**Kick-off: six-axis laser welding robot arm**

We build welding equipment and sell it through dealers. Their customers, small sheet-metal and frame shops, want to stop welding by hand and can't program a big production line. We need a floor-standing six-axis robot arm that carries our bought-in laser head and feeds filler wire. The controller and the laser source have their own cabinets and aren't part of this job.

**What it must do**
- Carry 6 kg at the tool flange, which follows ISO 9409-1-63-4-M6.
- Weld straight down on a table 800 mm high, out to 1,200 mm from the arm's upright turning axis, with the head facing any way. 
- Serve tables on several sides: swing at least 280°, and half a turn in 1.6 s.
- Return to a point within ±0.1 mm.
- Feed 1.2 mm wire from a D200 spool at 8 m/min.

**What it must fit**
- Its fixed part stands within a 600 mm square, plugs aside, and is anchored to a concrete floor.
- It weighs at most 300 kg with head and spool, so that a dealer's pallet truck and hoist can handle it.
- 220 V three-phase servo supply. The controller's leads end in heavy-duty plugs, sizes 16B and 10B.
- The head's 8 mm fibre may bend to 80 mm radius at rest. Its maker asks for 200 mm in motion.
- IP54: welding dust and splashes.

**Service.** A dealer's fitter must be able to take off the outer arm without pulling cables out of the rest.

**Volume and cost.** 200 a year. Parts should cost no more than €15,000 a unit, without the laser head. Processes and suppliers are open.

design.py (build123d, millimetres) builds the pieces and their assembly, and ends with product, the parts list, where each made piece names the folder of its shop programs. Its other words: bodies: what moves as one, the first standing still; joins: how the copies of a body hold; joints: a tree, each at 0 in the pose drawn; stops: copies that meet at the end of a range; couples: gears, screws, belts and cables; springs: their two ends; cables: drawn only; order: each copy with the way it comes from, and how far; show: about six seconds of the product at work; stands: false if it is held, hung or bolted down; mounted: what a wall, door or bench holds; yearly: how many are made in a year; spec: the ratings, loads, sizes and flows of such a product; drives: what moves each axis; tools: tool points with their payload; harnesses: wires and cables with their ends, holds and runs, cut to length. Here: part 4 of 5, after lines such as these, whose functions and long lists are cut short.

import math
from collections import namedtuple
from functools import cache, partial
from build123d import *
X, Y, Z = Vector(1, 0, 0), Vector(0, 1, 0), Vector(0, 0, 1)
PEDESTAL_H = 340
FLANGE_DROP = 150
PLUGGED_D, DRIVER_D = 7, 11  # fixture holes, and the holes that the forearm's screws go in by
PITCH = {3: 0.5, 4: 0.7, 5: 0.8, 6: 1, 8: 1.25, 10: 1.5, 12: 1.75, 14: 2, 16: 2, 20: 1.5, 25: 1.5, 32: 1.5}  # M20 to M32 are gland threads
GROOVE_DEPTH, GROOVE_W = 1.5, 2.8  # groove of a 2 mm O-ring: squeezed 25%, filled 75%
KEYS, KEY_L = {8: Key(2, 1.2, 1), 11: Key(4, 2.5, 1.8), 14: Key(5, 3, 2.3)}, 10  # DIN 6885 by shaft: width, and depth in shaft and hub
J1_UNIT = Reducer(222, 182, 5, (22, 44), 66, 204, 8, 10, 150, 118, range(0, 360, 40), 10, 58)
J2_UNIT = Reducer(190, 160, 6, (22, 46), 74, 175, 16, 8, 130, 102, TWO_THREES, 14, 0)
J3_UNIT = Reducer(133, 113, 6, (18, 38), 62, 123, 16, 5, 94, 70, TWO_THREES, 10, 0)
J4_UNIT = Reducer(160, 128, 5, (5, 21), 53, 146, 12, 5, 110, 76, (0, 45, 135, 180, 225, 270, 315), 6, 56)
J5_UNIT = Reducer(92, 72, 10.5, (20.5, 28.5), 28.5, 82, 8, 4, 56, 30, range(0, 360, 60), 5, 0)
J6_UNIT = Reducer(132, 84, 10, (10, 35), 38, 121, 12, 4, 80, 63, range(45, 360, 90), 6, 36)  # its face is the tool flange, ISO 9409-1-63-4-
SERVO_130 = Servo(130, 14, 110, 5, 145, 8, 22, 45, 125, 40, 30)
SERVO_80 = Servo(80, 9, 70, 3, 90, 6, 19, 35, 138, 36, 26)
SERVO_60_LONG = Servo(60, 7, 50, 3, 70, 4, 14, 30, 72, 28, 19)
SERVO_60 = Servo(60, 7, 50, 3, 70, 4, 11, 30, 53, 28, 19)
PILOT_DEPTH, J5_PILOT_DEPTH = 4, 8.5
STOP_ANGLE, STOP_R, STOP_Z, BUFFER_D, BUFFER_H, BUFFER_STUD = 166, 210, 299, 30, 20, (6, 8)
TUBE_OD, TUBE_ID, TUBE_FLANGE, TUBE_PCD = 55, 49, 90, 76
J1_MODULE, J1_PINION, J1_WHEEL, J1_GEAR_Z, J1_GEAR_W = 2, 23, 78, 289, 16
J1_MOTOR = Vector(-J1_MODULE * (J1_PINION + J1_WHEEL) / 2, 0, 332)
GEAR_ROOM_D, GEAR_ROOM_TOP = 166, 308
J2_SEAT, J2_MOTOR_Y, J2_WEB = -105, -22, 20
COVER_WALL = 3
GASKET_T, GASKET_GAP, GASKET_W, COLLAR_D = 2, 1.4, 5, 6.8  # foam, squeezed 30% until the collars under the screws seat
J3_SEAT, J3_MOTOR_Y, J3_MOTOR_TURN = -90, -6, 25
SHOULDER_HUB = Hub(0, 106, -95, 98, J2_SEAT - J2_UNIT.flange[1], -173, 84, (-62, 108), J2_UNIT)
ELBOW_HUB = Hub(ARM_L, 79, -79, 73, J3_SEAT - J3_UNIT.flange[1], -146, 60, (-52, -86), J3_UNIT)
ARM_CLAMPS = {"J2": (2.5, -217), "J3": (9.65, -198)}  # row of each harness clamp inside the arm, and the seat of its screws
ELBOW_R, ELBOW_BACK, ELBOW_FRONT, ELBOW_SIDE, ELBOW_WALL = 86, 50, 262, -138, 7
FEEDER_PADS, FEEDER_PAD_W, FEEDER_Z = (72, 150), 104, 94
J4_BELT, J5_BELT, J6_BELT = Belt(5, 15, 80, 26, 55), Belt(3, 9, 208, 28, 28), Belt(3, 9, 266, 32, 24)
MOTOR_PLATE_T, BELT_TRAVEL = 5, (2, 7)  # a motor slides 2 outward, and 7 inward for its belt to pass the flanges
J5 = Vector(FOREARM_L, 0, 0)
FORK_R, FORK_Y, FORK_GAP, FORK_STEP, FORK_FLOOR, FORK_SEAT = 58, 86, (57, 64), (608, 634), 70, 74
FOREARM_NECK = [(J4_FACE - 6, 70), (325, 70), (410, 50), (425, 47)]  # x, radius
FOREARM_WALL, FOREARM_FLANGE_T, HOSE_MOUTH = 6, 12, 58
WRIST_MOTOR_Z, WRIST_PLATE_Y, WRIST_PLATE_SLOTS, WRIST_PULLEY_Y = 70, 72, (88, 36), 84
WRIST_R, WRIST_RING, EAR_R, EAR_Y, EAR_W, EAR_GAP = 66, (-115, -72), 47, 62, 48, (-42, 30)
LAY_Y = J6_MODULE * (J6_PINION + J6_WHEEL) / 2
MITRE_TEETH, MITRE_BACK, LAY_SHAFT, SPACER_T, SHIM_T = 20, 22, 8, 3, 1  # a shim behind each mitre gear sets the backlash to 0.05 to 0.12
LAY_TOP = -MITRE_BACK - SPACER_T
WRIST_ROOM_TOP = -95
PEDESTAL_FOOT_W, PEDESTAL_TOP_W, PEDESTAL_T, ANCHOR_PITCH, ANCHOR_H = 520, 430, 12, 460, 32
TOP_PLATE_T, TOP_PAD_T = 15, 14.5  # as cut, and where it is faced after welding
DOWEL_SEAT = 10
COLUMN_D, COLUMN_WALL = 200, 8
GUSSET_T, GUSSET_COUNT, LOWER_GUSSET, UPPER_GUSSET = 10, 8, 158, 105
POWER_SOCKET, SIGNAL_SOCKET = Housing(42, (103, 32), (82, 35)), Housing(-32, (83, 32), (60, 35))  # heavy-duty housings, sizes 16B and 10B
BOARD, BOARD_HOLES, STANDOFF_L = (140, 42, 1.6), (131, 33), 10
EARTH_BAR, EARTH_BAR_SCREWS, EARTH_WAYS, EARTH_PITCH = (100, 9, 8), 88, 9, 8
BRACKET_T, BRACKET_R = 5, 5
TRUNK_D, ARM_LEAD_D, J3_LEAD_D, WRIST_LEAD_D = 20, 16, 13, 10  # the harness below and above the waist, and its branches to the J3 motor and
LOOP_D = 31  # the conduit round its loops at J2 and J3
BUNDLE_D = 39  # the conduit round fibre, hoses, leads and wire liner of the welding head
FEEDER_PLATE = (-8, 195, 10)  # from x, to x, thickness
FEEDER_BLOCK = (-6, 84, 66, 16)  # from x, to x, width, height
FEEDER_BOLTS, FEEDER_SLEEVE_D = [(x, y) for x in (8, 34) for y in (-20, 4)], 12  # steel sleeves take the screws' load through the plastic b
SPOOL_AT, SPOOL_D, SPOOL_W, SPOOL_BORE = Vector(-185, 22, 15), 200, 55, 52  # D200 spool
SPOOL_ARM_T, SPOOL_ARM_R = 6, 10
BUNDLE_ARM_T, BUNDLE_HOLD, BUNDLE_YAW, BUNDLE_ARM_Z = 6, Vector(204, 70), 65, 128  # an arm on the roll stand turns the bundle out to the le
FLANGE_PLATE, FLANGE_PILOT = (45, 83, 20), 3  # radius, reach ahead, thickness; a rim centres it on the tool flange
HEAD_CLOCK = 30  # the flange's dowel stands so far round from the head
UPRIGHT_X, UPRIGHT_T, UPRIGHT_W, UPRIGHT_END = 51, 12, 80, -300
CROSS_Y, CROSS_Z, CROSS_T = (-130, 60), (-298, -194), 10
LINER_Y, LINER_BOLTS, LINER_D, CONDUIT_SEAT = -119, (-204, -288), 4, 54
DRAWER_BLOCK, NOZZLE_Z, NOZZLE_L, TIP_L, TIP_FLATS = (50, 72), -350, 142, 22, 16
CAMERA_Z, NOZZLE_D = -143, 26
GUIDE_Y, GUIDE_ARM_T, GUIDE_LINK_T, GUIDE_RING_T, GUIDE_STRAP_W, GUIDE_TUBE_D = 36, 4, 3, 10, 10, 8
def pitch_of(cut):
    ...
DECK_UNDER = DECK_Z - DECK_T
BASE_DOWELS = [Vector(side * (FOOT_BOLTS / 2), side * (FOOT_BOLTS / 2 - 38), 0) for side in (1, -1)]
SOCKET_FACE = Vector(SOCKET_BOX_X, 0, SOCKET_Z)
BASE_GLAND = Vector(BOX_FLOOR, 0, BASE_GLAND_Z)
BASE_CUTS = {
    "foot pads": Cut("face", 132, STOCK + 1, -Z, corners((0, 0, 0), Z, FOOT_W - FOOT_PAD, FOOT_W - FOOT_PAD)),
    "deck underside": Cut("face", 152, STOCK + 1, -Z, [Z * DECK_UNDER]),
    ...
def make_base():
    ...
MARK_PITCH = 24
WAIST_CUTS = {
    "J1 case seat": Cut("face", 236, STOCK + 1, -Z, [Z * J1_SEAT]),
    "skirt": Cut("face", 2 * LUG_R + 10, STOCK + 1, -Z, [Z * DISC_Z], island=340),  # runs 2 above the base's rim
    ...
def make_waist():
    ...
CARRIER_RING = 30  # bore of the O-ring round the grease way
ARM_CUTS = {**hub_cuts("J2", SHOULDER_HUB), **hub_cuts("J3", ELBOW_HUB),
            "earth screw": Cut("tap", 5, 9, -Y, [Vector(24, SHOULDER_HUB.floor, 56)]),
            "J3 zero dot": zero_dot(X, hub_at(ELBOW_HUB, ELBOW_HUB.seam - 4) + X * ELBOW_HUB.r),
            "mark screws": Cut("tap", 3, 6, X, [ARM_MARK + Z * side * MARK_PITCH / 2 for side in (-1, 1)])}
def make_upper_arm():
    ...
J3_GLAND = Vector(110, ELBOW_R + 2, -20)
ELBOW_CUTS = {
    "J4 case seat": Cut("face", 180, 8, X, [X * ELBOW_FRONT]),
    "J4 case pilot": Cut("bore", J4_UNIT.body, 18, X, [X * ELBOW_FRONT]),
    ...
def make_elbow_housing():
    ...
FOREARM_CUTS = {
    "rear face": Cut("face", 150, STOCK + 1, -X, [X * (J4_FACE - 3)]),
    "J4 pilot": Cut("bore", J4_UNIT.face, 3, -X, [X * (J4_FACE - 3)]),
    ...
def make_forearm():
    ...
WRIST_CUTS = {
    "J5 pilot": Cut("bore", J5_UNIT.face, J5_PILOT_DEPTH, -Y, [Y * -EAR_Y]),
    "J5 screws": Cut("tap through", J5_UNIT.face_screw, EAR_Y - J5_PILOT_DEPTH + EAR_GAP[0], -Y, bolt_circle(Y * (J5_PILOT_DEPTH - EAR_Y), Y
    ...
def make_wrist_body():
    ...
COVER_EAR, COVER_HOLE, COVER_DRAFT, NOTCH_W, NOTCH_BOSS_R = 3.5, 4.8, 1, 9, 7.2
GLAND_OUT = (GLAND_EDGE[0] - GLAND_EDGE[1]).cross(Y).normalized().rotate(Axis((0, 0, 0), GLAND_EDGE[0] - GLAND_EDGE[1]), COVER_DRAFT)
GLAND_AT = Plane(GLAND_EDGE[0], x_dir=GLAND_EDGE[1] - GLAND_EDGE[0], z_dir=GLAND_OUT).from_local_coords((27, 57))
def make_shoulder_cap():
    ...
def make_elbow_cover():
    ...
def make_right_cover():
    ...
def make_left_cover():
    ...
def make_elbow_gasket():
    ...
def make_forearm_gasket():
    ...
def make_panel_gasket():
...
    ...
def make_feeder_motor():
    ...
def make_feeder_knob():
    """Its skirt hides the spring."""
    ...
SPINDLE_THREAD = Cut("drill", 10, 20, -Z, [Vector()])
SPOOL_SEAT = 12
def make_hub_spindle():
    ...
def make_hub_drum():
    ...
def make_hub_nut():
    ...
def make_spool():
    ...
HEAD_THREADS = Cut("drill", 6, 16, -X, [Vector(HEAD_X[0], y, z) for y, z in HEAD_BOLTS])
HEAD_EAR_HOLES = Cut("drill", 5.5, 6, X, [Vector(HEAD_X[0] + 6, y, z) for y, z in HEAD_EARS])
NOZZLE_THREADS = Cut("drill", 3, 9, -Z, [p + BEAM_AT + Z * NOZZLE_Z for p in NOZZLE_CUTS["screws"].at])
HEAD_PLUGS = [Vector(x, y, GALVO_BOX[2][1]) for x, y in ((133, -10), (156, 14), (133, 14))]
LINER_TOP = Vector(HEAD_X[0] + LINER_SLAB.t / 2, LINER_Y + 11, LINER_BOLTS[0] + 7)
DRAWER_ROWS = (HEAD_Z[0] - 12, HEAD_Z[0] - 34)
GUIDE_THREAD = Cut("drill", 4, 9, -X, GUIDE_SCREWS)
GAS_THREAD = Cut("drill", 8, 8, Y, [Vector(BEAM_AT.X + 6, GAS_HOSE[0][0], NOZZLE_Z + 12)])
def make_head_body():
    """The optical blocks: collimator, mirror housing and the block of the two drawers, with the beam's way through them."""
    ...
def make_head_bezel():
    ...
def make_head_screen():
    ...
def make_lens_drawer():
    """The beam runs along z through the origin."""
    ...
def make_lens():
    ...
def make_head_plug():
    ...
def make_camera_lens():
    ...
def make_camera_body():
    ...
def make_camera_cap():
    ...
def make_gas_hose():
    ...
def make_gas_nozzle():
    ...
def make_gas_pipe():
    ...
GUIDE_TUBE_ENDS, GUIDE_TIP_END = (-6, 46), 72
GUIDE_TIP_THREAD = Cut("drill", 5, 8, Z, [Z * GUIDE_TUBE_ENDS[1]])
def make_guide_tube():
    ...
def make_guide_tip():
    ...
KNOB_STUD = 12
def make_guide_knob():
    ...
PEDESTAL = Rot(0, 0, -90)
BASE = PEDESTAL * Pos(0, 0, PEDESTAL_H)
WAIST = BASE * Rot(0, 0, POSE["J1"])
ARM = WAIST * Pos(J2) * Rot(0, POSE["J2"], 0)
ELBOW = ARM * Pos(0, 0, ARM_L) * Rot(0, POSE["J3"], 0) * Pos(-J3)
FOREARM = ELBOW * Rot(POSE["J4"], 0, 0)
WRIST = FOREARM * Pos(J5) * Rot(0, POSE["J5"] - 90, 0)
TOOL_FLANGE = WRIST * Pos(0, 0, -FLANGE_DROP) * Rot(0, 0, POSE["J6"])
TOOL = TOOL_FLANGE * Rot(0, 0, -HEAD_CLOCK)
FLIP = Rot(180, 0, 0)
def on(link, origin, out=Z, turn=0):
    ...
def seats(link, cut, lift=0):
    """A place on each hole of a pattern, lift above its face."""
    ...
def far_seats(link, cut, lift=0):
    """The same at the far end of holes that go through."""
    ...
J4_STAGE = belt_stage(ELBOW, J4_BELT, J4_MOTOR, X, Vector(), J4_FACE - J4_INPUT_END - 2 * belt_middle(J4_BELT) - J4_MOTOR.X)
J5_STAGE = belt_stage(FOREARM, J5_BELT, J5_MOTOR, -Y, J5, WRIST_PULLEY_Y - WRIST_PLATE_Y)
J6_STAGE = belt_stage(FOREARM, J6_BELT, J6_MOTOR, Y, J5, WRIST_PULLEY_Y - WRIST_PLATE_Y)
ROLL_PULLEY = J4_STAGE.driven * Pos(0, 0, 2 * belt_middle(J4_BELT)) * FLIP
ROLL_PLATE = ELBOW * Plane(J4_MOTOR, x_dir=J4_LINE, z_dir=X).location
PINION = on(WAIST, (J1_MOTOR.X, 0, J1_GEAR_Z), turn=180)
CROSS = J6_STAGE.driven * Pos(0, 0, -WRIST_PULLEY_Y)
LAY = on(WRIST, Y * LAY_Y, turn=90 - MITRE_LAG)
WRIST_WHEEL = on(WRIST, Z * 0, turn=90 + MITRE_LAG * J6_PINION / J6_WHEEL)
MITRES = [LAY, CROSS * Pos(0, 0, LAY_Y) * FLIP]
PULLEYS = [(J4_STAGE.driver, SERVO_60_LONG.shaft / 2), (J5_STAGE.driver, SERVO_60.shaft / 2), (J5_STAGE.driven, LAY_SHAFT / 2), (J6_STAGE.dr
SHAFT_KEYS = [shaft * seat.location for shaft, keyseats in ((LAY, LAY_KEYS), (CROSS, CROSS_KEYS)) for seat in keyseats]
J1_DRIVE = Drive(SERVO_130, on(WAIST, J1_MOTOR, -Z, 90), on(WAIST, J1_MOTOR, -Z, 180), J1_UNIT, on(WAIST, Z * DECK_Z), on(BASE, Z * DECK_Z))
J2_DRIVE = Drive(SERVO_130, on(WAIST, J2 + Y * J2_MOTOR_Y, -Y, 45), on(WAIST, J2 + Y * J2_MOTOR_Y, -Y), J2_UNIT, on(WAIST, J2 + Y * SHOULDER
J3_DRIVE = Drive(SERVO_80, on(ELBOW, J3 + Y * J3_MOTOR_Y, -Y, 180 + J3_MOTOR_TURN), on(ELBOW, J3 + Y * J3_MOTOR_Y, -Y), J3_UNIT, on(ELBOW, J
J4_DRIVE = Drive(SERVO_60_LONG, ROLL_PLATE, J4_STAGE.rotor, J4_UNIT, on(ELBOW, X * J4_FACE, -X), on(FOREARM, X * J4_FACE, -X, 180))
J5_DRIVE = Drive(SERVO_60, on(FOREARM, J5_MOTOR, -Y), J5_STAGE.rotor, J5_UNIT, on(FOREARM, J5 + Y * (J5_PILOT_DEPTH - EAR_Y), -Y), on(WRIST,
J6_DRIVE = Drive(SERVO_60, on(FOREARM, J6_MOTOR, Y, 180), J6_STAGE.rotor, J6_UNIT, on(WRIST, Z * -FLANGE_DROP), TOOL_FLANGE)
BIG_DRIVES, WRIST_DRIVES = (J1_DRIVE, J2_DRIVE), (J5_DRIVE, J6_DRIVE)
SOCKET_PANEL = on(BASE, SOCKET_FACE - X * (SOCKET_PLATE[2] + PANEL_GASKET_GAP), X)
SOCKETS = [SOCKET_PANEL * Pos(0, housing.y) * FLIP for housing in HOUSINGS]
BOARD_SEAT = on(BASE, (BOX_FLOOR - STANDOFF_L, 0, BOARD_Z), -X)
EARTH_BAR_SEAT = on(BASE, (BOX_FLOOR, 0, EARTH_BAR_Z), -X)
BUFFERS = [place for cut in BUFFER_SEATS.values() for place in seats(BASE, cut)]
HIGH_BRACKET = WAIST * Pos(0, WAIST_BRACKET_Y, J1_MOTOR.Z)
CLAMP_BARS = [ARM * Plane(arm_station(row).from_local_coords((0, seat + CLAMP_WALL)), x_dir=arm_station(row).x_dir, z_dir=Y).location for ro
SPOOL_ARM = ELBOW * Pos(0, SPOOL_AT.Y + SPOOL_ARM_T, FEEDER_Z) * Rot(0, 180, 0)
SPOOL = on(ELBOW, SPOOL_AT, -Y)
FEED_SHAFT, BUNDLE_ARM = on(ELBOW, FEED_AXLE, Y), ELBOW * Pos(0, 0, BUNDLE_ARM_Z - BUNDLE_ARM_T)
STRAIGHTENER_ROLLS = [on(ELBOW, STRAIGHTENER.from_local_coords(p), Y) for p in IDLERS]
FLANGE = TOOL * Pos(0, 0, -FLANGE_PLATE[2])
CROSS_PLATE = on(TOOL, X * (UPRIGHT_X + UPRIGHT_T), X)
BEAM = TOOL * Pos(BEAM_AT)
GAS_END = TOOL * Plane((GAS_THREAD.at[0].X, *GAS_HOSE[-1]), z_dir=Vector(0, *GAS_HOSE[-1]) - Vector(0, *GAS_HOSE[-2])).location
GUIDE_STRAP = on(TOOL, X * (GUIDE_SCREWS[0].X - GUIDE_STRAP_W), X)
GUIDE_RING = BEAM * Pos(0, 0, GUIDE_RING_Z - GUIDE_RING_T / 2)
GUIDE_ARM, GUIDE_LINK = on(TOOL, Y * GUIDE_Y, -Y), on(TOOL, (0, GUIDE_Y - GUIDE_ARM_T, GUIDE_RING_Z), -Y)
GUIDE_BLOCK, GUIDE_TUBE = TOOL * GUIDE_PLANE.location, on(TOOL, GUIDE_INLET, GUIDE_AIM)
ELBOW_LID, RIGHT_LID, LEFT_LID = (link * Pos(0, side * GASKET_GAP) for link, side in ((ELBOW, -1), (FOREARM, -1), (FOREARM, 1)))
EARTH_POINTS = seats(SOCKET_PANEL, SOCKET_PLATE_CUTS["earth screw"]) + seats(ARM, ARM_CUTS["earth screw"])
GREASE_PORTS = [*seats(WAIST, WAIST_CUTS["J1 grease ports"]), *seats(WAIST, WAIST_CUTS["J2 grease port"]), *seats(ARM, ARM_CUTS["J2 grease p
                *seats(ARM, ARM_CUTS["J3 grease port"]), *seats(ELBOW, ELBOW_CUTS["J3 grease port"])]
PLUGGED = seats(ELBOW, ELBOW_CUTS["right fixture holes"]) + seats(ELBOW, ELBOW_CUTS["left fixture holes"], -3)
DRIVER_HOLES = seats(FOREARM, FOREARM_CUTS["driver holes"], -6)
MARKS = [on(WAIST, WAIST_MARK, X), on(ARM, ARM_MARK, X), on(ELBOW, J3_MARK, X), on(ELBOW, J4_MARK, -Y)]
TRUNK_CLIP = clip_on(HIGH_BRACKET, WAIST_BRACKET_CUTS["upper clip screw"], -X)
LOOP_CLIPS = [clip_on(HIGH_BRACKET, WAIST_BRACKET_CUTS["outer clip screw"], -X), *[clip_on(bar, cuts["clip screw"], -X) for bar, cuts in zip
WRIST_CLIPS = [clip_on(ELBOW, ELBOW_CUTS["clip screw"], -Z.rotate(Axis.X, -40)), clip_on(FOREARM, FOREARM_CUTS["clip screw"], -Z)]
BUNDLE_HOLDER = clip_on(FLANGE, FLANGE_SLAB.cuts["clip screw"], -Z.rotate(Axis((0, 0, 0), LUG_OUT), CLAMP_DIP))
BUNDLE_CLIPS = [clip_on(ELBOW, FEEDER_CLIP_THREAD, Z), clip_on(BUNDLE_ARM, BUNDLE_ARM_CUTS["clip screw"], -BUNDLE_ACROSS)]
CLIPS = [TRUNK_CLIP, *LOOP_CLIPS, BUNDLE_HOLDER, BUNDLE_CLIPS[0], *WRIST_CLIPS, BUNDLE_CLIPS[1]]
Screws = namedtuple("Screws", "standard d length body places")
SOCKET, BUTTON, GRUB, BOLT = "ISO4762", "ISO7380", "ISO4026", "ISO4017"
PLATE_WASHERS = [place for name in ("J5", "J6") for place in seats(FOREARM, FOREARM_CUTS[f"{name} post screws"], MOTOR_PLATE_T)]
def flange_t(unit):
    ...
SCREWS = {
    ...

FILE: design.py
    "Waist bracket screw": Screws(SOCKET, 6, 12, "waist", seats(WAIST, WAIST_CUTS["bracket screws"], BRACKET_T)),
    "Clip screw": Screws(SOCKET, 5, 8, ["waist", "waist", "upper arm", "upper arm", "tool", "elbow", "elbow", "forearm", "elbow"], [place * Pos(0, 0, 1.8) for place in CLIPS]),
    "Clamp bar screw": Screws(BUTTON, 5, 12, "upper arm", [place for name in ARM_CLAMPS for place in seats(ARM, ARM_CUTS[f"{name} clamp screws"])]),
    "J2 case screw": Screws(SOCKET, 8, 40, "waist", seats(WAIST, WAIST_CUTS["J2 case screws"], flange_t(J2_UNIT))),
    "J2 motor screw": Screws(SOCKET, 8, 25, "waist", seats(WAIST, WAIST_CUTS["J2 motor screws"], SERVO_130.plate)),
    "Input gear screw": Screws(SOCKET, 6, 90, ["J2 rotor", "J3 rotor"], [drive.case * Pos(0, 0, INPUT_GEAR_Z) * FLIP for drive in (J2_DRIVE, J3_DRIVE)]),
    "Cap screw": Screws(SOCKET, 4, 12, "waist", seats(WAIST, WAIST_CUTS["cap screws"], COVER_EAR)),
    "J2 carrier screw": Screws(SOCKET, 14, 40, "upper arm", far_seats(ARM, ARM_CUTS["J2 screws"])),
    "J3 carrier screw": Screws(SOCKET, 10, 35, "upper arm", far_seats(ARM, ARM_CUTS["J3 screws"])),
    "J3 case screw": Screws(SOCKET, J3_UNIT.screw, 35, "elbow", seats(ELBOW, ELBOW_CUTS["J3 case screws"], flange_t(J3_UNIT))),
    "J3 motor screw": Screws(SOCKET, 6, 20, "elbow", seats(ELBOW, ELBOW_CUTS["J3 motor screws"], SERVO_80.plate)),
    "J4 case screw": Screws(SOCKET, 5, 25, "elbow", seats(ELBOW, ELBOW_CUTS["J4 case screws"], flange_t(J4_UNIT) - 5.5)),
    "J4 pulley screw": Screws(SOCKET, 4, 30, "J4 input", seats(ROLL_PULLEY * Pos(0, 0, -J4_INPUT_END), J4_INPUT_THREADS, 2 * belt_middle(J4_BELT) - PULLEY_HUB - 3)),
    "J4 plate screw": Screws(SOCKET, 5, 16, "elbow", seats(ELBOW, ELBOW_CUTS["post screws"], MOTOR_PLATE_T + WASHER[5][2])),
    **{f"{name} motor screw": Screws(SOCKET, 4, 12, body, far_seats(drive.stator, MOTOR_PLATE_CUTS["motor screws"], SERVO_60.plate))
       for name, body, drive in (("J4", "elbow", J4_DRIVE), ("J5", "forearm", J5_DRIVE), ("J6", "forearm", J6_DRIVE))},
    "Elbow cover screw": Screws(SOCKET, 4, 12, "elbow", seats(ELBOW_LID, ELBOW_CUTS["side cover screws"], COVER_EAR)),
    "Rear cover screw": Screws(SOCKET, 4, 10, "elbow", seats(ELBOW, ELBOW_CUTS["rear cover screws"], REAR_COVER_T)),
    "Feeder plate screw": Screws(SOCKET, 6, 20, "elbow", seats(ELBOW, ELBOW_CUTS["feeder screws"], FEEDER_PLATE[2])),
    "Feeder screw": Screws(SOCKET, 6, 45, "elbow", seats(ELBOW, FEEDER_THREADS, FEEDER_SEAT - FEEDER_Z + SPOOL_ARM_T)),
    "Feeder motor screw": Screws(SOCKET, 4, 12, "elbow", seats(ELBOW, FEEDER_MOTOR_THREADS, 6)),
    "Stand screw": Screws(SOCKET, 5, 10, "elbow", seats(ELBOW, STAND_THREADS, 2.5)),
    "Bundle arm screw": Screws(SOCKET, 5, 14, "elbow", seats(ELBOW, BUNDLE_ARM_THREADS, BUNDLE_ARM_T)),
    "Spindle screw": Screws(SOCKET, 10, 20, "elbow", seats(SPOOL, SPINDLE_THREAD, SPOOL_ARM_T)),
    "Forearm screw": Screws(SOCKET, 6, 25, "forearm", far_seats(FOREARM, FOREARM_CUTS["J4 screws"])),
    "Wrist plate screw": Screws(SOCKET, 4, 12, "forearm", [place * Pos(0, 0, WASHER[4][2]) for place in PLATE_WASHERS]),
    "J5 case screw": Screws(SOCKET, 4, 16, "forearm", seats(FOREARM, FOREARM_CUTS["J5 screws"], flange_t(J5_UNIT))),
    "Trunnion screw": Screws(SOCKET, 4, 16, "forearm", seats(FOREARM, FOREARM_CUTS["J6 screws"], TRUNNION_END - FORK_SEAT)),
    "Right cover screw": Screws(SOCKET, 4, 12, "forearm", seats(RIGHT_LID, FOREARM_CUTS["J5 cover screws"], COVER_EAR)),
    "Left cover screw": Screws(SOCKET, 4, 12, "forearm", seats(LEFT_LID, FOREARM_CUTS["J6 cover screws"], COVER_EAR)),
    "J5 output screw": Screws(SOCKET, 5, 20, "wrist", seats(J5_DRIVE.output, J5_OUTPUT_HOLES["counterbores"], -J5_OUTPUT_HOLES["counterbores"].depth)),
    "Sleeve screw": Screws(GRUB, 4, 6, "wrist", seats(WRIST, WRIST_CUTS["sleeve screw"], -1.55)),
    "J6 case screw": Screws(SOCKET, 4, 35, "wrist", seats(WRIST, WRIST_CUTS["J6 case screws"], flange_t(J6_UNIT))),
    "Pulley screw": Screws(GRUB, 4, 6, ["J4 rotor", "J5 rotor", "J5 input", "J6 rotor", "cross shaft"], [on(place, (r + 6, 0, PULLEY_HUB / 2), X) for place, r in PULLEYS]),
    "Mitre screw": Screws(GRUB, 4, 4, ["lay shaft", "cross shaft"], [on(place, (LAY_SHAFT / 2 - FLAT + 4, 0, MITRE_SCREW_Z), X) for place in MITRES]),
    "Wheel screw": Screws(SOCKET, 3, 16, "J6 input", seats(WRIST_WHEEL, WRIST_WHEEL_CUTS["screws"])),
    "Mark screw": Screws(BUTTON, 3, 6, [body for body in ("waist", "upper arm", "elbow", "elbow") for _ in "ab"], [place * Pos(0, side * MARK_PITCH / 2, MARK[2]) for place in MARKS for side in (-1, 1)]),
    "Flange screw": Screws(SOCKET, 6, 35, "tool", seats(TOOL_FLANGE, face_threads(J6_UNIT), FLANGE_PLATE[2])),
    "Upright screw": Screws(SOCKET, 6, 30, "tool", seats(FLANGE, FLANGE_SLAB.cuts["counterbores"], -FLANGE_SLAB.cuts["counterbores"].depth)),
    "Head screw": Screws(SOCKET, 6, 35, "tool", seats(TOOL, HEAD_THREADS, UPRIGHT_T + CROSS_T)),
    "Head ear screw": Screws(SOCKET, 5, 16, "tool", seats(TOOL, HEAD_EAR_HOLES)),
    "Liner screw": Screws(SOCKET, 5, 25, "tool", seats(CROSS_PLATE * Pos(0, 0, CROSS_T), LINER_SLAB.cuts["screws"])),
    "Conduit screw": Screws(GRUB, 4, 5, "tool", seats(CROSS_PLATE * Pos(0, 0, CROSS_T), LINER_SLAB.cuts["set screw"], 0.3)),
    "Nozzle screw": Screws(SOCKET, 3, 16, "tool", far_seats(BEAM * Pos(0, 0, NOZZLE_Z), NOZZLE_CUTS["screws"])),
    "Guide screw": Screws(SOCKET, 4, 16, "tool", seats(TOOL, GUIDE_THREAD, GUIDE_STRAP_W)),
    "Guide pivot screw": Screws(SOCKET, 5, 14, "tool", seats(GUIDE_STRAP, STRAP_SLAB.cuts["pivot"], GUIDE_ARM_T)),
    "Guide link screw": Screws(BUTTON, 4, 8, "tool", seats(GUIDE_ARM, GUIDE_ARM_CUTS["link screw"], GUIDE_LINK_T) + seats(GUIDE_RING, GUIDE_RING_CUTS["link screw"], GUIDE_LINK_T)),
    "Guide ring screw": Screws(SOCKET, 4, 14, "tool", seats(GUIDE_RING, GUIDE_RING_CUTS["clearance"])),
    "Guide tube screw": Screws(GRUB, 4, 8, "tool", seats(GUIDE_BLOCK, GUIDE_BLOCK_SLAB.cuts["set screw"], 0.95)),
}
CENTRE_BEARING, SUPPORT_BEARING, CROSS_BEARING, LAY_BEARING = (70, 90, 10), (40, 52, 7), (8, 22, 7), (8, 19, 6)
CROSS_BEARINGS = [CROSS * Pos(0, 0, LAY_Y + MITRE_BACK + k * CROSS_BEARING[2]) for k in (0, 1)]
LAY_BEARINGS = [LAY * Pos(0, 0, z) for z in (WRIST_ROOM_TOP, LAY_TOP - LAY_BEARING[2])]
GUSSETS = [PEDESTAL * place for place in PolarLocations(COLUMN_D / 2, GUSSET_COUNT)]


def screws(name):
    return [place * make_screw(*SCREWS[name][:3]) for place in SCREWS[name].places]


if __name__ == "__main__":
    assembly = Compound(children=[
        PEDESTAL * make_pedestal_foot(),  # Pedestal foot-1
        PEDESTAL * make_column(),  # Column-1
        BASE * Pos(0, 0, -TOP_PAD_T) * make_pedestal_top(),  # Pedestal top-1
        *[on(place, (0, GUSSET_T / 2, PEDESTAL_T), -Y) * make_lower_gusset() for place in GUSSETS],  # Lower gusset
        *[on(place, (0, -GUSSET_T / 2, PEDESTAL_H - TOP_PAD_T), Y) * make_upper_gusset() for place in GUSSETS],  # Upper gusset
        *[on(PEDESTAL, p - Z * PEDESTAL_T) * make_floor_anchor() for p in ANCHORS],  # Floor anchor
        *[on(PEDESTAL, p) * make_washer(12) for p in ANCHORS],  # Anchor washer
        *[on(PEDESTAL, p + Z * WASHER[12][2]) * make_nut(12, 18, 10.8) for p in ANCHORS],  # Anchor nut
        BASE * make_base(),  # Base-1
        *[on(BASE, p - Z * DOWEL_SEAT) * make_dowel(10, 30) for p in BASE_DOWELS],  # Base dowel
        *[place * make_washer(14) for place in far_seats(BASE, BASE_CUTS["foot bolts"])],  # Base washer
        *[place * make_buffer() for place in BUFFERS],  # J1 buffer
        on(BASE, SOCKET_FACE - X * GASKET_T, X) * make_panel_gasket(),  # Panel gasket-1
        SOCKET_PANEL * make_socket_plate(),  # Socket plate-1
        SOCKETS[0] * make_socket(POWER_SOCKET),  # Power socket-1
        SOCKETS[1] * make_socket(SIGNAL_SOCKET),  # Socket-1
        *[place * make_standoff() for place in seats(BASE, BASE_CUTS["standoffs"])],  # Standoff
        BOARD_SEAT * make_encoder_board(),  # Encoder board-1
        EARTH_BAR_SEAT * make_earth_bar(),  # Earth bar-1
        on(BASE, BASE_GLAND, -X) * make_gland(32, TRUNK_D + 2),  # Base gland-1
        *[place * make_lock_washer() for place in EARTH_POINTS],  # Earth lock washer
        on(BASE, Z * DECK_UNDER) * make_cable_tube(),  # Cable tube-1
        on(BASE, Z * (DECK_UNDER + CABLE_TUBE_GROOVE.z)) * make_o_ring(CABLE_TUBE_GROOVE.d),  # Cable tube O-ring-1
        J1_DRIVE.output * make_reducer_output(J1_UNIT),  # J1 output-1
        J1_DRIVE.case * make_reducer_case(J1_UNIT),  # J1 case-1
        J1_DRIVE.case * make_centre_pinion(),  # J1 input-1
        J1_DRIVE.case * Pos(0, 0, J1_UNIT.flange[1] + O_RING_Z) * make_o_ring(ring_bore(J1_UNIT)),  # J1 O-ring-1
        on(WAIST, Z * J1_GEAR_Z) * make_centre_gear(),  # Centre gear-1
        on(WAIST, Z * GEAR_ROOM_TOP) * make_inner_ring(*CENTRE_BEARING),  # Centre bearing inner-1
        on(WAIST, Z * GEAR_ROOM_TOP) * make_outer_ring(*CENTRE_BEARING),  # Centre bearing outer-1
        WAIST * make_waist(),  # Waist-1
        on(WAIST, Z * (J1_MOTOR.Z - 8)) * make_lip_seal(TUBE_OD, 68, 8),  # Lip seal-1
        PINION * make_waist_pinion(),  # Waist pinion-1
        *[drive.stator * make_stator(SERVO_130) for drive in BIG_DRIVES],  # Stator 130
        *[drive.rotor * make_rotor(SERVO_130) for drive in BIG_DRIVES],  # Rotor 130
        *[drive.stator * make_brake(SERVO_130) for drive in BIG_DRIVES],  # Brake 130
        *[drive.stator * make_encoder(SERVO_130) for drive in BIG_DRIVES],  # Encoder 130
        *[drive.stator * Pos(0, 0, GROOVE_DEPTH / 2) * make_o_ring(SERVO_130.pilot) for drive in BIG_DRIVES],  # Motor O-ring 130
        *[place * make_screw(GRUB, 10, 8) for place in GREASE_PORTS],  # Grease plug
        HIGH_BRACKET * make_waist_bracket(),  # Waist bracket-1
        TRUNK_CLIP * make_p_clip(TRUNK_D),  # Trunk clip-1
        LOOP_CLIPS[0] * make_p_clip(LOOP_D),  # Loop clip-1
        *[place * make_p_clip(ARM_LEAD_D) for place in LOOP_CLIPS[1:]],  # Arm clip
        *[place * make_p_clip(BUNDLE_D) for place in BUNDLE_CLIPS],  # Bundle clip
        BUNDLE_HOLDER * make_bundle_holder(),  # Bundle holder-1
        *[place * make_p_clip(WRIST_LEAD_D) for place in WRIST_CLIPS],  # Wrist clip
        CLAMP_BARS[0] * make_clamp_bar(),  # Clamp bar-1
        CLAMP_BARS[1] * make_clamp_plate(),  # Clamp plate-1
        WAIST * make_shoulder_cap(),  # Shoulder cap-1
        J2_DRIVE.case * make_reducer_case(J2_UNIT),  # J2 case-1
        J2_DRIVE.output * make_reducer_output(J2_UNIT),  # J2 output-1
        J2_DRIVE.case * make_input_gear(SERVO_130, J2_MOTOR_Y - SHOULDER_HUB.face),  # J2 input-1
        J2_DRIVE.case * Pos(0, 0, J2_UNIT.flange[1] + O_RING_Z) * make_o_ring(ring_bore(J2_UNIT)),  # J2 O-ring-1
        ARM * make_upper_arm(),  # Upper arm-1
        *[drive.output * Pos(0, 0, -GROOVE_DEPTH / 2) * make_o_ring(CARRIER_RING) for drive in (J2_DRIVE, J3_DRIVE)],  # Carrier O-ring
        J3_DRIVE.case * make_reducer_case(J3_UNIT),  # J3 case-1
        J3_DRIVE.output * make_reducer_output(J3_UNIT),  # J3 output-1
        J3_DRIVE.case * make_input_gear(SERVO_80, J3_MOTOR_Y - ELBOW_HUB.face),  # J3 input-1
        J3_DRIVE.case * Pos(0, 0, J3_UNIT.flange[1] + O_RING_Z) * make_o_ring(ring_bore(J3_UNIT)),  # J3 O-ring-1
        ELBOW * make_elbow_housing(),  # Elbow housing-1
        J3_DRIVE.stator * make_stator(SERVO_80),  # Stator 80-1
        J3_DRIVE.rotor * make_rotor(SERVO_80),  # Rotor 80-1
        J3_DRIVE.stator * make_brake(SERVO_80),  # Brake 80-1
        J3_DRIVE.stator * make_encoder(SERVO_80),  # Encoder 80-1
        J3_DRIVE.stator * Pos(0, 0, GROOVE_DEPTH / 2) * make_o_ring(SERVO_80.pilot),  # Motor O-ring 80-1
        *[place * FLIP * make_rubber_cap(PLUGGED_D, 5) for place in PLUGGED],  # Hole plug
        on(ELBOW, J3_GLAND, Y) * make_gland(20, J3_LEAD_D),  # Motor gland-1
        on(ELBOW, Y * ELBOW_SIDE, -Y) * make_elbow_gasket(),  # Elbow gasket-1
        ELBOW_LID * make_elbow_cover(),  # Elbow cover-1
        on(ELBOW_LID, GLAND_AT, GLAND_OUT) * make_conduit_fitting(25, LOOP_D),  # Cover gland-1
        on(ELBOW_LID, GLAND_AT - GLAND_OUT * COVER_WALL, -GLAND_OUT) * make_nut(25, 30, 5),  # Gland nut-1
        on(ELBOW, X * (ELBOW_BACK - REAR_COVER_T), X) * make_rear_cover(),  # Rear cover-1
        ROLL_PLATE * make_roll_motor_plate(),  # Roll motor plate-1
        J4_DRIVE.stator * make_stator(SERVO_60_LONG),  # Stator 60 long-1
        J4_DRIVE.rotor * make_rotor(SERVO_60_LONG),  # Rotor 60 long-1
        J4_DRIVE.stator * make_brake(SERVO_60_LONG),  # Brake 60 long-1
        J4_DRIVE.stator * make_encoder(SERVO_60_LONG),  # Encoder 60 long-1
        *[place * make_washer(5) for place in seats(ELBOW, ELBOW_CUTS["post screws"], MOTOR_PLATE_T)],  # J4 plate washer
        J4_STAGE.driver * make_pulley(J4_BELT, J4_BELT.driver, SERVO_60_LONG.shaft),  # J4 motor pulley-1
        ROLL_PULLEY * make_pulley(J4_BELT, J4_BELT.driven, J4_UNIT.bore),  # J4 pulley-1
        J4_STAGE.belt * make_belt(J4_BELT),  # J4 belt-1
        J4_DRIVE.case * make_reducer_case(J4_UNIT),  # J4 case-1
        J4_DRIVE.output * make_reducer_output(J4_UNIT),  # J4 output-1

        ROLL_PULLEY * Pos(0, 0, -J4_INPUT_END) * make_roll_wave_generator(),  # J4 input-1
        J4_DRIVE.output * make_roll_tube(),  # Roll tube-1
        FOREARM * make_forearm(),  # Forearm-1
        on(FOREARM, FOREARM_CUTS["J4 dowel"].at[0] - X * 10, X) * make_diamond_pin(6, 20),  # Forearm dowel-1
        *[place * FLIP * make_rubber_cap(DRIVER_D, 5) for place in DRIVER_HOLES],  # Driver plug
        *[drive.stator * Rot(0, 0, turn) * make_wrist_motor_plate() for drive, turn in zip(WRIST_DRIVES, (0, 180))],  # Wrist motor plate
        *[place * make_washer(4) for place in PLATE_WASHERS],  # Wrist plate washer
        *[drive.stator * make_stator(SERVO_60) for drive in WRIST_DRIVES],  # Stator 60
        *[drive.rotor * make_rotor(SERVO_60) for drive in WRIST_DRIVES],  # Rotor 60
        *[drive.stator * make_brake(SERVO_60) for drive in WRIST_DRIVES],  # Brake 60
        *[drive.stator * make_encoder(SERVO_60) for drive in WRIST_DRIVES],  # Encoder 60
        J5_STAGE.driver * make_pulley(J5_BELT, J5_BELT.driver, SERVO_60.shaft),  # J5 motor pulley-1
        J5_STAGE.driven * make_pulley(J5_BELT, J5_BELT.driven, LAY_SHAFT),  # J5 pulley-1
        J5_STAGE.belt * make_belt(J5_BELT),  # J5 belt-1
        J6_STAGE.driver * make_pulley(J6_BELT, J6_BELT.driver, SERVO_60.shaft),  # J6 motor pulley-1
        J6_STAGE.driven * make_pulley(J6_BELT, J6_BELT.driven, LAY_SHAFT),  # J6 pulley-1
        J6_STAGE.belt * make_belt(J6_BELT),  # J6 belt-1
        *[on(FOREARM, Y * y, -Y) * make_forearm_gasket() for y in (-FORK_Y, FORK_Y + GASKET_T)],  # Forearm gasket
        on(FOREARM, X * FOREARM_NECK[-1][0], -X) * make_rubber_cap(HOSE_MOUTH + 0.5, 6),  # Hose way plug-1
        RIGHT_LID * make_right_cover(),  # Right cover-1
        LEFT_LID * make_left_cover(),  # Left cover-1
        J5_DRIVE.case * make_reducer_case(J5_UNIT),  # J5 case-1
        J5_DRIVE.output * make_reducer_output(J5_UNIT),  # J5 output-1
        J5_STAGE.driven * Pos(0, 0, EAR_Y - J5_PILOT_DEPTH - WRIST_PULLEY_Y) * make_bend_wave_generator(),  # J5 input-1
        WRIST * make_wrist_body(),  # Wrist body-1
        on(FOREARM, J5, Y) * make_trunnion(),  # Trunnion-1
        on(WRIST, Y * EAR_Y, -Y) * make_inner_ring(*SUPPORT_BEARING),  # Support bearing inner-1
        on(WRIST, Y * EAR_Y, -Y) * make_outer_ring(*SUPPORT_BEARING),  # Support bearing outer-1
        CROSS * make_cross_shaft(),  # Cross shaft-1
        *[place * make_inner_ring(*CROSS_BEARING) for place in CROSS_BEARINGS],  # Cross bearing inner
        *[place * make_outer_ring(*CROSS_BEARING) for place in CROSS_BEARINGS],  # Cross bearing outer
        *[place * make_mitre_gear() for place in MITRES],  # Mitre gear
        *[place * Pos(0, 0, -MITRE_BACK) * make_shim() for place in MITRES],  # Mitre shim
        *[place * make_key() for place in SHAFT_KEYS],  # Shaft key
        LAY * make_lay_shaft(),  # Lay shaft-1
        *[place * make_inner_ring(*LAY_BEARING) for place in LAY_BEARINGS],  # Lay bearing inner
        *[place * make_outer_ring(*LAY_BEARING) for place in LAY_BEARINGS],  # Lay bearing outer
        LAY * make_bearing_sleeve(),  # Bearing sleeve-1
        LAY * make_inner_sleeve(),  # Inner sleeve-1
        LAY * Pos(0, 0, LAY_TOP) * make_shaft_spacer(),  # Shaft spacer-1
        CROSS * Pos(0, 0, WRIST_PULLEY_Y - SPACER_T) * make_shaft_spacer(),  # Shaft spacer-2
        WRIST_WHEEL * make_wrist_wheel(),  # Wrist wheel-1
        WRIST * make_wrist_tube(),  # Wrist tube-1
        on(WRIST, Z * WRIST_TUBE_GROOVE.z) * make_o_ring(WRIST_TUBE_GROOVE.d, 1.5),  # Wrist tube O-ring-1
        J6_DRIVE.case * make_reducer_case(J6_UNIT),  # J6 case-1
        J6_DRIVE.output * make_reducer_output(J6_UNIT),  # J6 output-1
        WRIST_WHEEL * Pos(0, 0, -FLANGE_DROP) * make_twist_wave_generator(),  # J6 input-1
        *[place * make_zero_mark() for place in MARKS],  # Zero mark
        on(ELBOW, Z * FEEDER_Z) * make_feeder_plate(),  # Feeder plate-1
        on(ELBOW, Z * (FEEDER_Z + FEEDER_PLATE[2])) * make_feeder_block(),  # Feeder block-1
        *[on(ELBOW, (*p, FEEDER_Z + FEEDER_PLATE[2])) * make_feeder_sleeve() for p in FEEDER_BOLTS],  # Feeder sleeve
        ELBOW * make_feeder_gearbox(),  # Feeder gearbox-1
        ELBOW * make_feeder_motor(),  # Feeder motor-1
        FEED_SHAFT * make_feeder_shaft(),  # Feeder shaft-1
        FEED_SHAFT * Pos(0, 0, ROLL_SEAT) * make_drive_roll(),  # Drive roll-1
        FEED_SHAFT * Pos(0, 0, ROLL_SEAT + ROLL_W) * make_roll_nut(),  # Roll nut-1
        ELBOW * make_roll_stand(),  # Roll stand-1
        ELBOW * make_pressure_arm(),  # Pressure arm-1
        on(ELBOW, PRESSURE_ROLL, Y) * make_idler(ROLL_D),  # Pressure roll-1
        *[place * make_idler(IDLER_D) for place in STRAIGHTENER_ROLLS],  # Straightener roll
        on(ELBOW, TENSION_AT) * make_pressure_spring(),  # Pressure spring-1
        on(ELBOW, TENSION_AT + Z * TENSION_LIFT) * make_feeder_knob(),  # Feeder knob-1
        BUNDLE_ARM * make_bundle_arm(),  # Bundle arm-1
        SPOOL_ARM * make_spool_arm(),  # Spool arm-1
        SPOOL * make_hub_spindle(),  # Hub spindle-1
        SPOOL * make_hub_drum(),  # Hub drum-1
        SPOOL * Pos(0, 0, SPOOL_SEAT) * make_spool(),  # Spool-1
        SPOOL * Pos(0, 0, SPOOL_SEAT + SPOOL_W) * make_hub_nut(),  # Hub nut-1
        FLANGE * make_flange_plate(),  # Flange plate-1
        on(TOOL, FLANGE_DOWEL + Z * 10, -Z, 90 - HEAD_CLOCK) * make_diamond_pin(6, 20),  # Flange dowel-1
        on(TOOL, X * UPRIGHT_X, X) * make_upright(),  # Upright-1
        CROSS_PLATE * make_cross_plate(),  # Cross plate-1
        CROSS_PLATE * Pos(0, 0, CROSS_T) * make_liner_holder(),  # Liner holder-1
        on(TOOL, LINER_TOP) * make_liner_fitting(),  # Liner fitting-1
        TOOL * make_head_body(),  # Head body-1
        TOOL * make_head_bezel(),  # Head bezel-1
        TOOL * make_head_screen(),  # Head screen-1
        *[BEAM * Pos(0, 0, z) * make_lens_drawer() for z in DRAWER_ROWS],  # Lens drawer
        *[BEAM * Pos(0, 0, z) * make_lens() for z in DRAWER_ROWS],  # Lens
        *[on(TOOL, p) * make_head_plug() for p in HEAD_PLUGS],  # Head plug
        BEAM * make_camera_lens(),  # Camera lens-1
        BEAM * Pos(0, 0, CAMERA_Z) * make_camera_body(),  # Camera body-1
        BEAM * Pos(0, 0, CAMERA_Z + 42) * make_camera_cap(),  # Camera cap-1
        BEAM * Pos(0, 0, NOZZLE_Z) * make_nozzle_tube(),  # Nozzle tube-1
        BEAM * Pos(0, 0, NOZZLE_Z - NOZZLE_L) * make_nozzle_tip(),  # Nozzle tip-1
        TOOL * make_gas_hose(),  # Gas hose-1
        GAS_END * make_gas_nozzle(),  # Gas nozzle-1
        GAS_END * make_gas_pipe(),  # Gas pipe-1
        GUIDE_STRAP * make_guide_strap(),  # Guide strap-1
        GUIDE_RING * make_guide_ring(),  # Guide ring-1
        GUIDE_ARM * make_guide_arm(),  # Guide arm-1
        GUIDE_LINK * make_guide_link(),  # Guide link-1
        GUIDE_BLOCK * make_guide_block(),  # Guide block-1
        on(TOOL, GUIDE_KNOB - Y * GUIDE_ARM_T, -Y) * make_guide_knob(),  # Guide knob-1
        GUIDE_TUBE * make_guide_tube(),  # Guide tube-1
        GUIDE_TUBE * make_guide_tip(),  # Guide tip-1
        *screws("Base bolt"),  # Base bolt
        *screws("Socket plate screw"),  # Socket plate screw
        *screws("Socket screw"),  # Socket screw
        *screws("Board screw"),  # Board screw
        *screws("Earth bar screw"),  # Earth bar screw
        *screws("Earth screw"),  # Earth screw
        *screws("Tube screw"),  # Tube screw
        *screws("J1 carrier screw"),  # J1 carrier screw
        *screws("J1 case screw"),  # J1 case screw
        *screws("J1 motor screw"),  # J1 motor screw
        *screws("Pinion screw"),  # Pinion screw
        *screws("Lifting point screw"),  # Lifting point screw
        *screws("Waist bracket screw"),  # Waist bracket screw
        *screws("Clip screw"),  # Clip screw
        *screws("Clamp bar screw"),  # Clamp bar screw
        *screws("J2 case screw"),  # J2 case screw
        *screws("J2 motor screw"),  # J2 motor screw
        *screws("Input gear screw"),  # Input gear screw
        *screws("Cap screw"),  # Cap screw
        *screws("J2 carrier screw"),  # J2 carrier screw
        *screws("J3 carrier screw"),  # J3 carrier screw
        *screws("J3 case screw"),  # J3 case screw
        *screws("J3 motor screw"),  # J3 motor screw
        *screws("J4 case screw"),  # J4 case screw
        *screws("J4 pulley screw"),  # J4 pulley screw
        *screws("J4 plate screw"),  # J4 plate screw
        *screws("J4 motor screw"),  # J4 motor screw
        *screws("J5 motor screw"),  # J5 motor screw
        *screws("J6 motor screw"),  # J6 motor screw
        *screws("Elbow cover screw"),  # Elbow cover screw
        *screws("Rear cover screw"),  # Rear cover screw
        *screws("Feeder plate screw"),  # Feeder plate screw
        *screws("Feeder screw"),  # Feeder screw
        *screws("Feeder motor screw"),  # Feeder motor screw
        *screws("Stand screw"),  # Stand screw
        *screws("Bundle arm screw"),  # Bundle arm screw
        *screws("Spindle screw"),  # Spindle screw
        *screws("Forearm screw"),  # Forearm screw
        *screws("Wrist plate screw"),  # Wrist plate screw
        *screws("J5 case screw"),  # J5 case screw
        *screws("Trunnion screw"),  # Trunnion screw
        *screws("Right cover screw"),  # Right cover screw
        *screws("Left cover screw"),  # Left cover screw
        *screws("J5 output screw"),  # J5 output screw
        *screws("Sleeve screw"),  # Sleeve screw
        *screws("J6 case screw"),  # J6 case screw
        *screws("Pulley screw"),  # Pulley screw
        *screws("Mitre screw"),  # Mitre screw
        *screws("Wheel screw"),  # Wheel screw
        *screws("Mark screw"),  # Mark screw
        *screws("Flange screw"),  # Flange screw
        *screws("Upright screw"),  # Upright screw
        *screws("Head screw"),  # Head screw
        *screws("Head ear screw"),  # Head ear screw
        *screws("Liner screw"),  # Liner screw
        *screws("Conduit screw"),  # Conduit screw
        *screws("Nozzle screw"),  # Nozzle screw
        *screws("Guide screw"),  # Guide screw
        *screws("Guide pivot screw"),  # Guide pivot screw
        *screws("Guide link screw"),  # Guide link screw
        *screws("Guide ring screw"),  # Guide ring screw
        *screws("Guide tube screw"),  # Guide tube screw
    ])


# ---- Parts list
RED, BLACK, WHITE = "#c0202e paint", "#1c1c1e paint", "#e9e9ea paint"
IRON, CAST_ALUMINIUM, PLATE, ALUMINIUM, GEAR_STEEL, SHAFT_STEEL = "ductile iron", "aluminium A356", "mild steel S235", "aluminium 6061-T6", "alloy steel 42CrMo4", "steel C45"
STRONG_PLATE = "structural steel S355"
# The A356 castings come from the foundry as A356-T6: solution-treated at 540 C, quenched and aged at 155 C before they are machined
MADE = [
    (PLATE, BLACK, ["Pedestal foot", "Column", "Pedestal top", "Lower gusset", "Upper gusset", "Socket plate", "Waist bracket", "Rear cover"]),
    (STRONG_PLATE, BLACK, ["Spool arm"]),
    ("foam", "black rubber", ["Elbow gasket", "Forearm gasket"]),
    ("rubber NBR", "black rubber", ["Panel gasket"]),
    (PLATE, "zinc steel", ["Clamp bar", "Clamp plate", "Roll motor plate", "Wrist motor plate", "Guide arm", "Bundle arm"]),
    (PLATE, "blackened steel", ["Guide link"]),
    (IRON, BLACK, ["Base"]),
    (IRON, RED, ["Waist", "Upper arm"]),
    (CAST_ALUMINIUM, RED, ["Elbow housing", "Forearm", "Wrist body"]),
    ("ABS", "#242427 plastic", ["Shoulder cap", "Elbow cover", "Right cover", "Left cover"]),
    (GEAR_STEEL, "steel", ["Centre gear", "Waist pinion", "Lay shaft", "Wrist wheel"]),
    (SHAFT_STEEL, "blackened steel", ["Cable tube", "Trunnion", "Cross shaft", "Bearing sleeve", "Inner sleeve", "Shaft spacer"]),
    (ALUMINIUM, "aluminium", ["Roll tube", "Wrist tube", "Feeder plate", "Flange plate", "Upright", "Cross plate", "Liner holder", "Nozzle tube", "Guide strap", "Guide block", "Guide ring"]),
    ("stainless steel 304", "stainless steel", ["Zero mark"]),
    ("acetal (POM)", "black plastic", ["Feeder block"]),
    ("copper", "copper", ["Nozzle tip"]),
    ("FR4", "green plastic", ["Encoder board"]),
]
DRIVES = {"J1": J1_DRIVE, "J2": J2_DRIVE, "J3": J3_DRIVE, "J4": J4_DRIVE, "J5": J5_DRIVE, "J6": J6_DRIVE}
BELTS = {"J4": J4_BELT, "J5": J5_BELT, "J6": J6_BELT}
# Kind, ratio, and grams of case, output and input
REDUCERS = {"J1": ("hollow cycloidal reducer 490 N m", 32.54, (6200, 7700, 700)), "J2": ("cycloidal reducer 784 N m", 121, (3700, 5200, 400)),
            "J3": ("cycloidal reducer 245 N m", 81, (1600, 2100, 300)), "J4": ("sealed hollow strain wave reducer 76 N m", 50, (1900, 900, 200)),
            "J5": ("strain wave reducer 34 N m with a sealed plug-in wave generator", 80, (460, 220, 130)), "J6": ("hollow strain wave reducer 27 N m", 30, (850, 450, 150))}
# Frame, rating, and grams of stator, rotor, brake and encoder; each gives three times its torque at peak
SERVOS = {"130": (SERVO_130, "2 kW 7.7 Nm 7.5 A", (4600, 2000, 1100, 300)), "80": (SERVO_80, "1 kW 4 Nm 4.5 A", (2500, 1000, 600, 200)),
          "60 long": (SERVO_60_LONG, "400 W 1.27 Nm 2.8 A", (950, 350, 400, 100)), "60": (SERVO_60, "200 W 0.64 Nm 1.6 A", (650, 250, 400, 100))}
MOTOR_OF = {"J1": "130-1", "J2": "130-2", "J3": "80-1", "J4": "60 long-1", "J5": "60-1", "J6": "60-2"}
# Rated and peak N m: the lesser of the reducer's rating and the motor's torque times the whole ratio, at 80% for cycloidal and 70% for strain wave trains.
# J1 7.7 x 110, J2 7.7 x 121, J3 4 x 81, J4 1.27 x 106, J5 0.64 x 80, J6 0.64 x 47; at full speed J5's motor turns 3600 rpm, the others about 3000.
TORQUE = {"J1": (490, 1225), "J2": (745, 1960), "J3": (245, 610), "J4": (76, 216), "J5": (34, 74), "J6": (21, 50)}
FEED_TORQUE, FEED_SPEED = (2.3, 4.6), 600  # 0.127 N m x 30 at 60%; 9.4 m of wire a minute
PAYLOAD, ROBOT_KG = 6, 166  # head and bracket use up the payload
PEDESTAL_KG, TOOLING_KG = 72, 16  # estimates


def thread(male, d, start, end, pitch=None):
    return {"male": male, "d": d, "pitch": pitch or PITCH[d], "from": list(Vector(start)), "to": list(Vector(end))}


def tapped(*cuts):
    return [thread(False, cut.d, p, p - cut.out * cut.depth, pitch_of(cut)) for cut in cuts for p in cut.at]


def bought(name, finish, material, grams, threads=()):
    return {"bought": name, "finish": finish, "material": material, "grams": grams, **({"threads": threads} if threads else {})}


def pulley_entry(belt, teeth, bore):
    screw = [] if bore == J4_UNIT.bore else [thread(False, 4, (bore / 2 + 5.5, 0, PULLEY_HUB / 2), (bore / 2, 0, PULLEY_HUB / 2))]
    return bought(f"timing pulley HTD {belt.pitch}M-{belt.width}, {teeth} teeth, bore {bore}" + " with keyway" * (bore in KEYS), "aluminium", "aluminium", round(teeth * belt.pitch * belt.width / 22), screw)


HEAD, HUB, GAS_LINE = "wobble laser welding head 2 kW with camera", "spool hub with friction brake", "jointed gas hose 1/4 inch with nozzle"
FEED_MOTOR, FEED_STAND = "wire feed motor 24 V 40 W with worm gearbox, ratio 30", "two-roll wire feed stand with pressure arm and three-roll straightener"
INPUT_THREADS = {"J4": [J4_INPUT_THREADS], "J6": [J6_INPUT_THREADS]}
PIECES = {name: {"folder": name.lower().replace(" ", "_"), "material": material, "finish": finish} for material, finish, names in MADE for name in names}
PIECES["Nozzle tip"]["threads"] = [thread(True, TIP_THREAD.d, Z * TIP_SPIGOT, Z * (TIP_SPIGOT - TIP_THREAD.length), TIP_THREAD.pitch)]
PIECES["Nozzle tube"]["threads"] = [thread(False, TUBE_THREAD.d, Z * (TUBE_MOUTH[1] - NOZZLE_L), Z * (TUBE_THREAD.length - NOZZLE_L), TUBE_THREAD.pitch)]
PIECES |= {name: {"bought": f"{s.standard} M{s.d}x{s.length}", "finish": "zinc steel"} for name, s in SCREWS.items()}
for size, (servo, rating, grams) in SERVOS.items():
    for part, finish, g in zip(("Stator", "Rotor", "Brake", "Encoder"), (BLACK, "steel", BLACK, "black plastic"), grams):
        PIECES[f"{part} {size}"] = bought(f"AC servo motor 220 V {rating} with 24 V brake and 17-bit absolute encoder", finish, "steel", g,
                                          tapped(shaft_thread(servo)) if part == "Rotor" and servo.shaft not in KEYS else ())
for axis, (kind, ratio, grams) in REDUCERS.items():
    for part, g, cuts in zip(("case", "output", "input"), grams, ([], [face_threads(DRIVES[axis].unit)] * (axis != "J5"), INPUT_THREADS.get(axis, []))):
        PIECES[f"{axis} {part}"] = bought(f"{kind}, ratio {ratio}", "blackened steel" if part == "case" else "steel", "steel", g, tapped(*cuts))
for axis, belt in BELTS.items():
    PIECES[f"{axis} belt"] = bought(f"timing belt HTD {belt.pitch * belt.teeth}-{belt.pitch}M-{belt.width}", "black rubber", "rubber", 20)
    PIECES[f"{axis} motor pulley"] = pulley_entry(belt, belt.driver, DRIVES[axis].servo.shaft)
    PIECES[f"{axis} pulley"] = pulley_entry(belt, belt.driven, J4_UNIT.bore if axis == "J4" else LAY_SHAFT)
for ring in ("inner", "outer"):
    PIECES |= {f"Centre bearing {ring}": bought("ball bearing 6814 70x90x10", "steel", "steel", 70), f"Support bearing {ring}": bought("ball bearing 6808-2RS 40x52x7", "steel", "steel", 17),
               f"Cross bearing {ring}": {"bought": "BEARING 608"}, f"Lay bearing {ring}": {"bought": "BEARING 698"}}  # the 608s have contact seals
PIECES |= {
    **{f"{axis} O-ring": {"bought": f"ORING {ring_bore(DRIVES[axis].unit)}x2"} for axis in ("J1", "J2", "J3")},
    "Base dowel": {"bought": "ISO2338 10x30"}, **{name: bought("hardened diamond locating pin 6x20, shank m6, head g6", "steel", "steel", 3.5) for name in ("Forearm dowel", "Flange dowel")},
    "Base washer": {"bought": "ISO7089 M14"}, "J4 plate washer": {"bought": "ISO7089 M5"}, "Wrist plate washer": {"bought": "ISO7089 M4"},
    "Anchor nut": {"bought": "ISO4032 M12"}, "Anchor washer": {"bought": "ISO7089 M12"},
    "Floor anchor": bought("wedge anchor M12", "zinc steel", "steel", 28, [thread(True, 12, Z * ANCHOR_H, Z * 0)]),
    "Earth lock washer": bought("serrated lock washer DIN 6798 A M5", "zinc steel", "steel", 0.3),
    "J1 buffer": bought(f"polyurethane stop buffer {BUFFER_D}x{BUFFER_H}, 92 Shore A, on a steel disc with stud", "black rubber", "steel", 28, [thread(True, BUFFER_STUD[0], Z * 0, Z * -BUFFER_STUD[1])]),
    "Shaft key": bought(f"parallel key DIN 6885 A {KEYS[LAY_SHAFT].w}x{KEYS[LAY_SHAFT].w}x{KEY_L}", "steel", "steel", 0.3),
    "Mitre shim": bought("shim ring 8x11, chosen from 0.6 to 1.4 thick", "steel", "steel", 0.4),
    "Feeder sleeve": bought(f"steel spacer sleeve {FEEDER_SLEEVE_D}x6.4x{FEEDER_BLOCK[3]}", "zinc steel", "steel", 10),
    "Liner fitting": bought(f"push-in fitting M6, bored through for a liner of {LINER_D}", "nickel", "brass", 6, [thread(True, 6, Z * 0, Z * -6)]),
    "Earth bar": bought(f"brass earth bar, {EARTH_WAYS} ways to 6 mm2", "brass", "brass", 55),
    "Driver plug": bought(f"rubber blanking plug {DRIVER_D}", RED, "rubber NBR", 0.4),
    "Grease plug": bought("taper screw plug DIN906 M10x1, steel, hexagon socket 5", "blackened steel", "steel", 3.9, [thread(True, 10, Z * 0, Z * -8, 1)]),
    "Hole plug": bought(f"rubber blanking plug {PLUGGED_D}", RED, "rubber NBR", 0.2), "Hose way plug": bought(f"rubber blanking plug {HOSE_MOUTH}", "black rubber", "rubber NBR", 8),
    **{name: {"bought": f"ORING {bore:g}x{cord}"} for name, bore, cord in (("Cable tube O-ring", CABLE_TUBE_GROOVE.d, 2), ("Wrist tube O-ring", WRIST_TUBE_GROOVE.d, 1.5), ("Carrier O-ring", CARRIER_RING, 2),
                                                                          ("Motor O-ring 130", SERVO_130.pilot, 2), ("Motor O-ring 80", SERVO_80.pilot, 2))},
    "Mitre gear": bought("hardened mitre gear module 1, 20 teeth, bore 8 with keyway", "steel", "steel", 15, [thread(False, 4, (7, 0, MITRE_SCREW_Z), (LAY_SHAFT / 2, 0, MITRE_SCREW_Z))]),
    "Lip seal": bought("shaft seal 55x68x8 NBR", "black rubber", "rubber NBR", 18),
    "Socket": bought("heavy-duty bulkhead socket 10B, IP65, 42 crimp contacts 250 V 10 A", "grey paint", "aluminium", 210),
    "Power socket": bought("heavy-duty bulkhead socket 16B, IP65, modular: 6 x 40 A, 12 x 16 A, 12 x 10 A and leading PE", "grey paint", "aluminium", 320),
    "Standoff": bought("hexagon standoff M3x10 male-female", "brass", "brass", 2, [thread(True, 3, Z * 0, Z * -4), thread(False, 3, Z * STANDOFF_L, Z * (STANDOFF_L - 7))]),
    "Trunk clip": bought(f"rubber-lined P-clip {TRUNK_D}", "zinc steel", "steel", 14), "Arm clip": bought(f"rubber-lined P-clip {ARM_LEAD_D}", "zinc steel", "steel", 11),
    "Loop clip": bought(f"rubber-lined P-clip {LOOP_D}", "zinc steel", "steel", 20),
    "Bundle holder": bought(f"rubber-lined conduit holder {BUNDLE_D} with a hinged lid and a central screw hole", "grey paint", "steel", 45),
    "Bundle clip": bought(f"rubber-lined P-clip {BUNDLE_D}", "grey paint", "steel", 26), "Wrist clip": bought(f"rubber-lined P-clip {WRIST_LEAD_D}", "zinc steel", "steel", 8),
    "Base gland": bought("barrier cable gland M32x1.5, potted round the single wires", "black plastic", "PA6", 35, [thread(True, 32, Z * 0, Z * -10)]),
    "Motor gland": bought("cable gland M20x1.5 with a seal for two cables", "black plastic", "PA6", 12, [thread(True, 20, Z * 0, Z * -10)]),
    "Cover gland": bought("conduit gland M25x1.5 for conduit 23, potted round the single wires", "white plastic", "PA6", 24, [thread(True, 25, Z * 0, Z * -10)]),
    "Gland nut": bought("gland lock nut M25x1.5", "white plastic", "PA6", 3, [thread(False, 25, Z * 0, Z * 5)]),
    "Feeder gearbox": bought(FEED_MOTOR, "aluminium", "aluminium", 520, tapped(FEEDER_THREADS, FEEDER_CLIP_THREAD, FEEDER_MOTOR_THREADS, STAND_THREADS)),
    "Feeder motor": bought(FEED_MOTOR, BLACK, "steel", 900),
    "Feeder shaft": bought(FEED_MOTOR, "steel", "steel", 115, [thread(True, 8, Z * FEED_SHAFT_END, Z * (ROLL_SEAT + ROLL_W - 0.5))]),
    "Drive roll": bought(f"hardened feed roll {ROLL_D}x{FEED_SHAFT_D}x{ROLL_W} with keyway, V groove for wire of 1.2", "steel", "steel", 46),
    "Roll nut": bought("fluted nut M8 for a feed roll", "black plastic", "PA6", 4, [thread(False, 8, Z * 0, Z * 9)]),
    "Roll stand": bought(FEED_STAND, "aluminium", "aluminium", 340, [*tapped(BUNDLE_ARM_THREADS), thread(True, 8, TENSION_AT + Z * 36, TENSION_AT + Z * 12)]),
    "Pressure arm": bought(FEED_STAND, "aluminium", "aluminium", 65), "Pressure roll": bought(FEED_STAND, "steel", "steel", 48), "Straightener roll": bought(FEED_STAND, "steel", "steel", 30),
    "Pressure spring": bought("compression spring, outer {}, wire {}, fitted length {}, free length {}, 32 N/mm".format(*TENSION_SPRING), "steel", "spring steel", 7),
    "Feeder knob": bought("taper knob M8 with a spring seat", "black plastic", "PA6", 14, tapped(KNOB_THREAD)),
    "Hub spindle": bought(HUB, "zinc steel", "steel", 220, tapped(SPINDLE_THREAD)),
    "Hub drum": bought(HUB, "black plastic", "PA6", 130, [thread(True, 48, Z * (SPOOL_SEAT + SPOOL_W - 2), Z * (SPOOL_SEAT + SPOOL_W + 14), 3)]),
    "Hub nut": bought("spool hub nut M48x3", "black plastic", "PA6", 50, [thread(False, 48, Z * 0, Z * 18, 3)]),
    "Spool": bought("welding wire 1.2 mm on spool D200", "#26262a plastic", "PS", 5300),
    "Head body": bought(HEAD, "#cfd1d4 paint", "aluminium", 2600, tapped(HEAD_THREADS, NOZZLE_THREADS, GUIDE_THREAD, GAS_THREAD)),
    "Head bezel": bought(HEAD, WHITE, "aluminium", 140), "Head screen": bought(HEAD, "#2c3554 plastic", "glass", 25),
    "Lens drawer": bought(HEAD, "#69a83a paint", "aluminium", 30), "Lens": bought(HEAD, "clear", "glass", 5), "Head plug": bought(HEAD, "black plastic", "PA6", 15),
    "Camera lens": bought(HEAD, BLACK, "aluminium", 130), "Camera body": bought(HEAD, "#c8281c paint", "aluminium", 170), "Camera cap": bought(HEAD, BLACK, "aluminium", 25),
    "Gas hose": bought(GAS_LINE, "#2b2fa8 plastic", "acetal (POM)", 45, [thread(True, 8, GAS_THREAD.at[0], GAS_THREAD.at[0] - Y * 6)]),
    "Gas nozzle": bought(GAS_LINE, "#e2621b plastic", "acetal (POM)", 6), "Gas pipe": bought(GAS_LINE, "copper", "copper", 14),
    "Guide tube": bought(f"wire guide tube {GUIDE_TUBE_D} mm for a tip M5", "nickel", "brass", 24, tapped(GUIDE_TIP_THREAD)),
    "Guide tip": bought("copper tip M5 for wire of 1.2", "copper", "copper", 6, [thread(True, 5, Z * GUIDE_TUBE_ENDS[1], Z * (GUIDE_TUBE_ENDS[1] - 6))]),
    "Guide knob": bought(f"knurled screw M5x{KNOB_STUD}, head 28", "stainless steel", "steel", 30, [thread(True, 5, Z * 0, Z * -KNOB_STUD)]),
}


def copies(name, count=None):
    return [f"{name}-{k + 1}" for k in range(count or len(SCREWS[name].places))]


def one(*names):
    return [f"{name}-1" for name in names]


def motor(axis, parts=("Stator", "Brake", "Encoder")):
    return [f"{part} {MOTOR_OF[axis]}" for part in parts]


def rotor(axis):
    return motor(axis, ["Rotor"])


def reducer(axis):
    return one(f"{axis} case", f"{axis} output", f"{axis} input")


def bearing(name, k=1):
    return [f"{name} bearing inner-{k}", f"{name} bearing outer-{k}"]


# ---- What moves as one
GREASE_PLUGS, HOLE_PLUGS = copies("Grease plug", len(GREASE_PORTS)), copies("Hole plug", len(PLUGGED))
DRIVER_PLUGS, FEEDER_SLEEVES = copies("Driver plug", len(DRIVER_HOLES)), copies("Feeder sleeve", len(FEEDER_BOLTS))
STRAIGHTENER_COPIES = copies("Straightener roll", len(IDLERS))
BODIES = {
    "base": one("Base", "J1 output"),
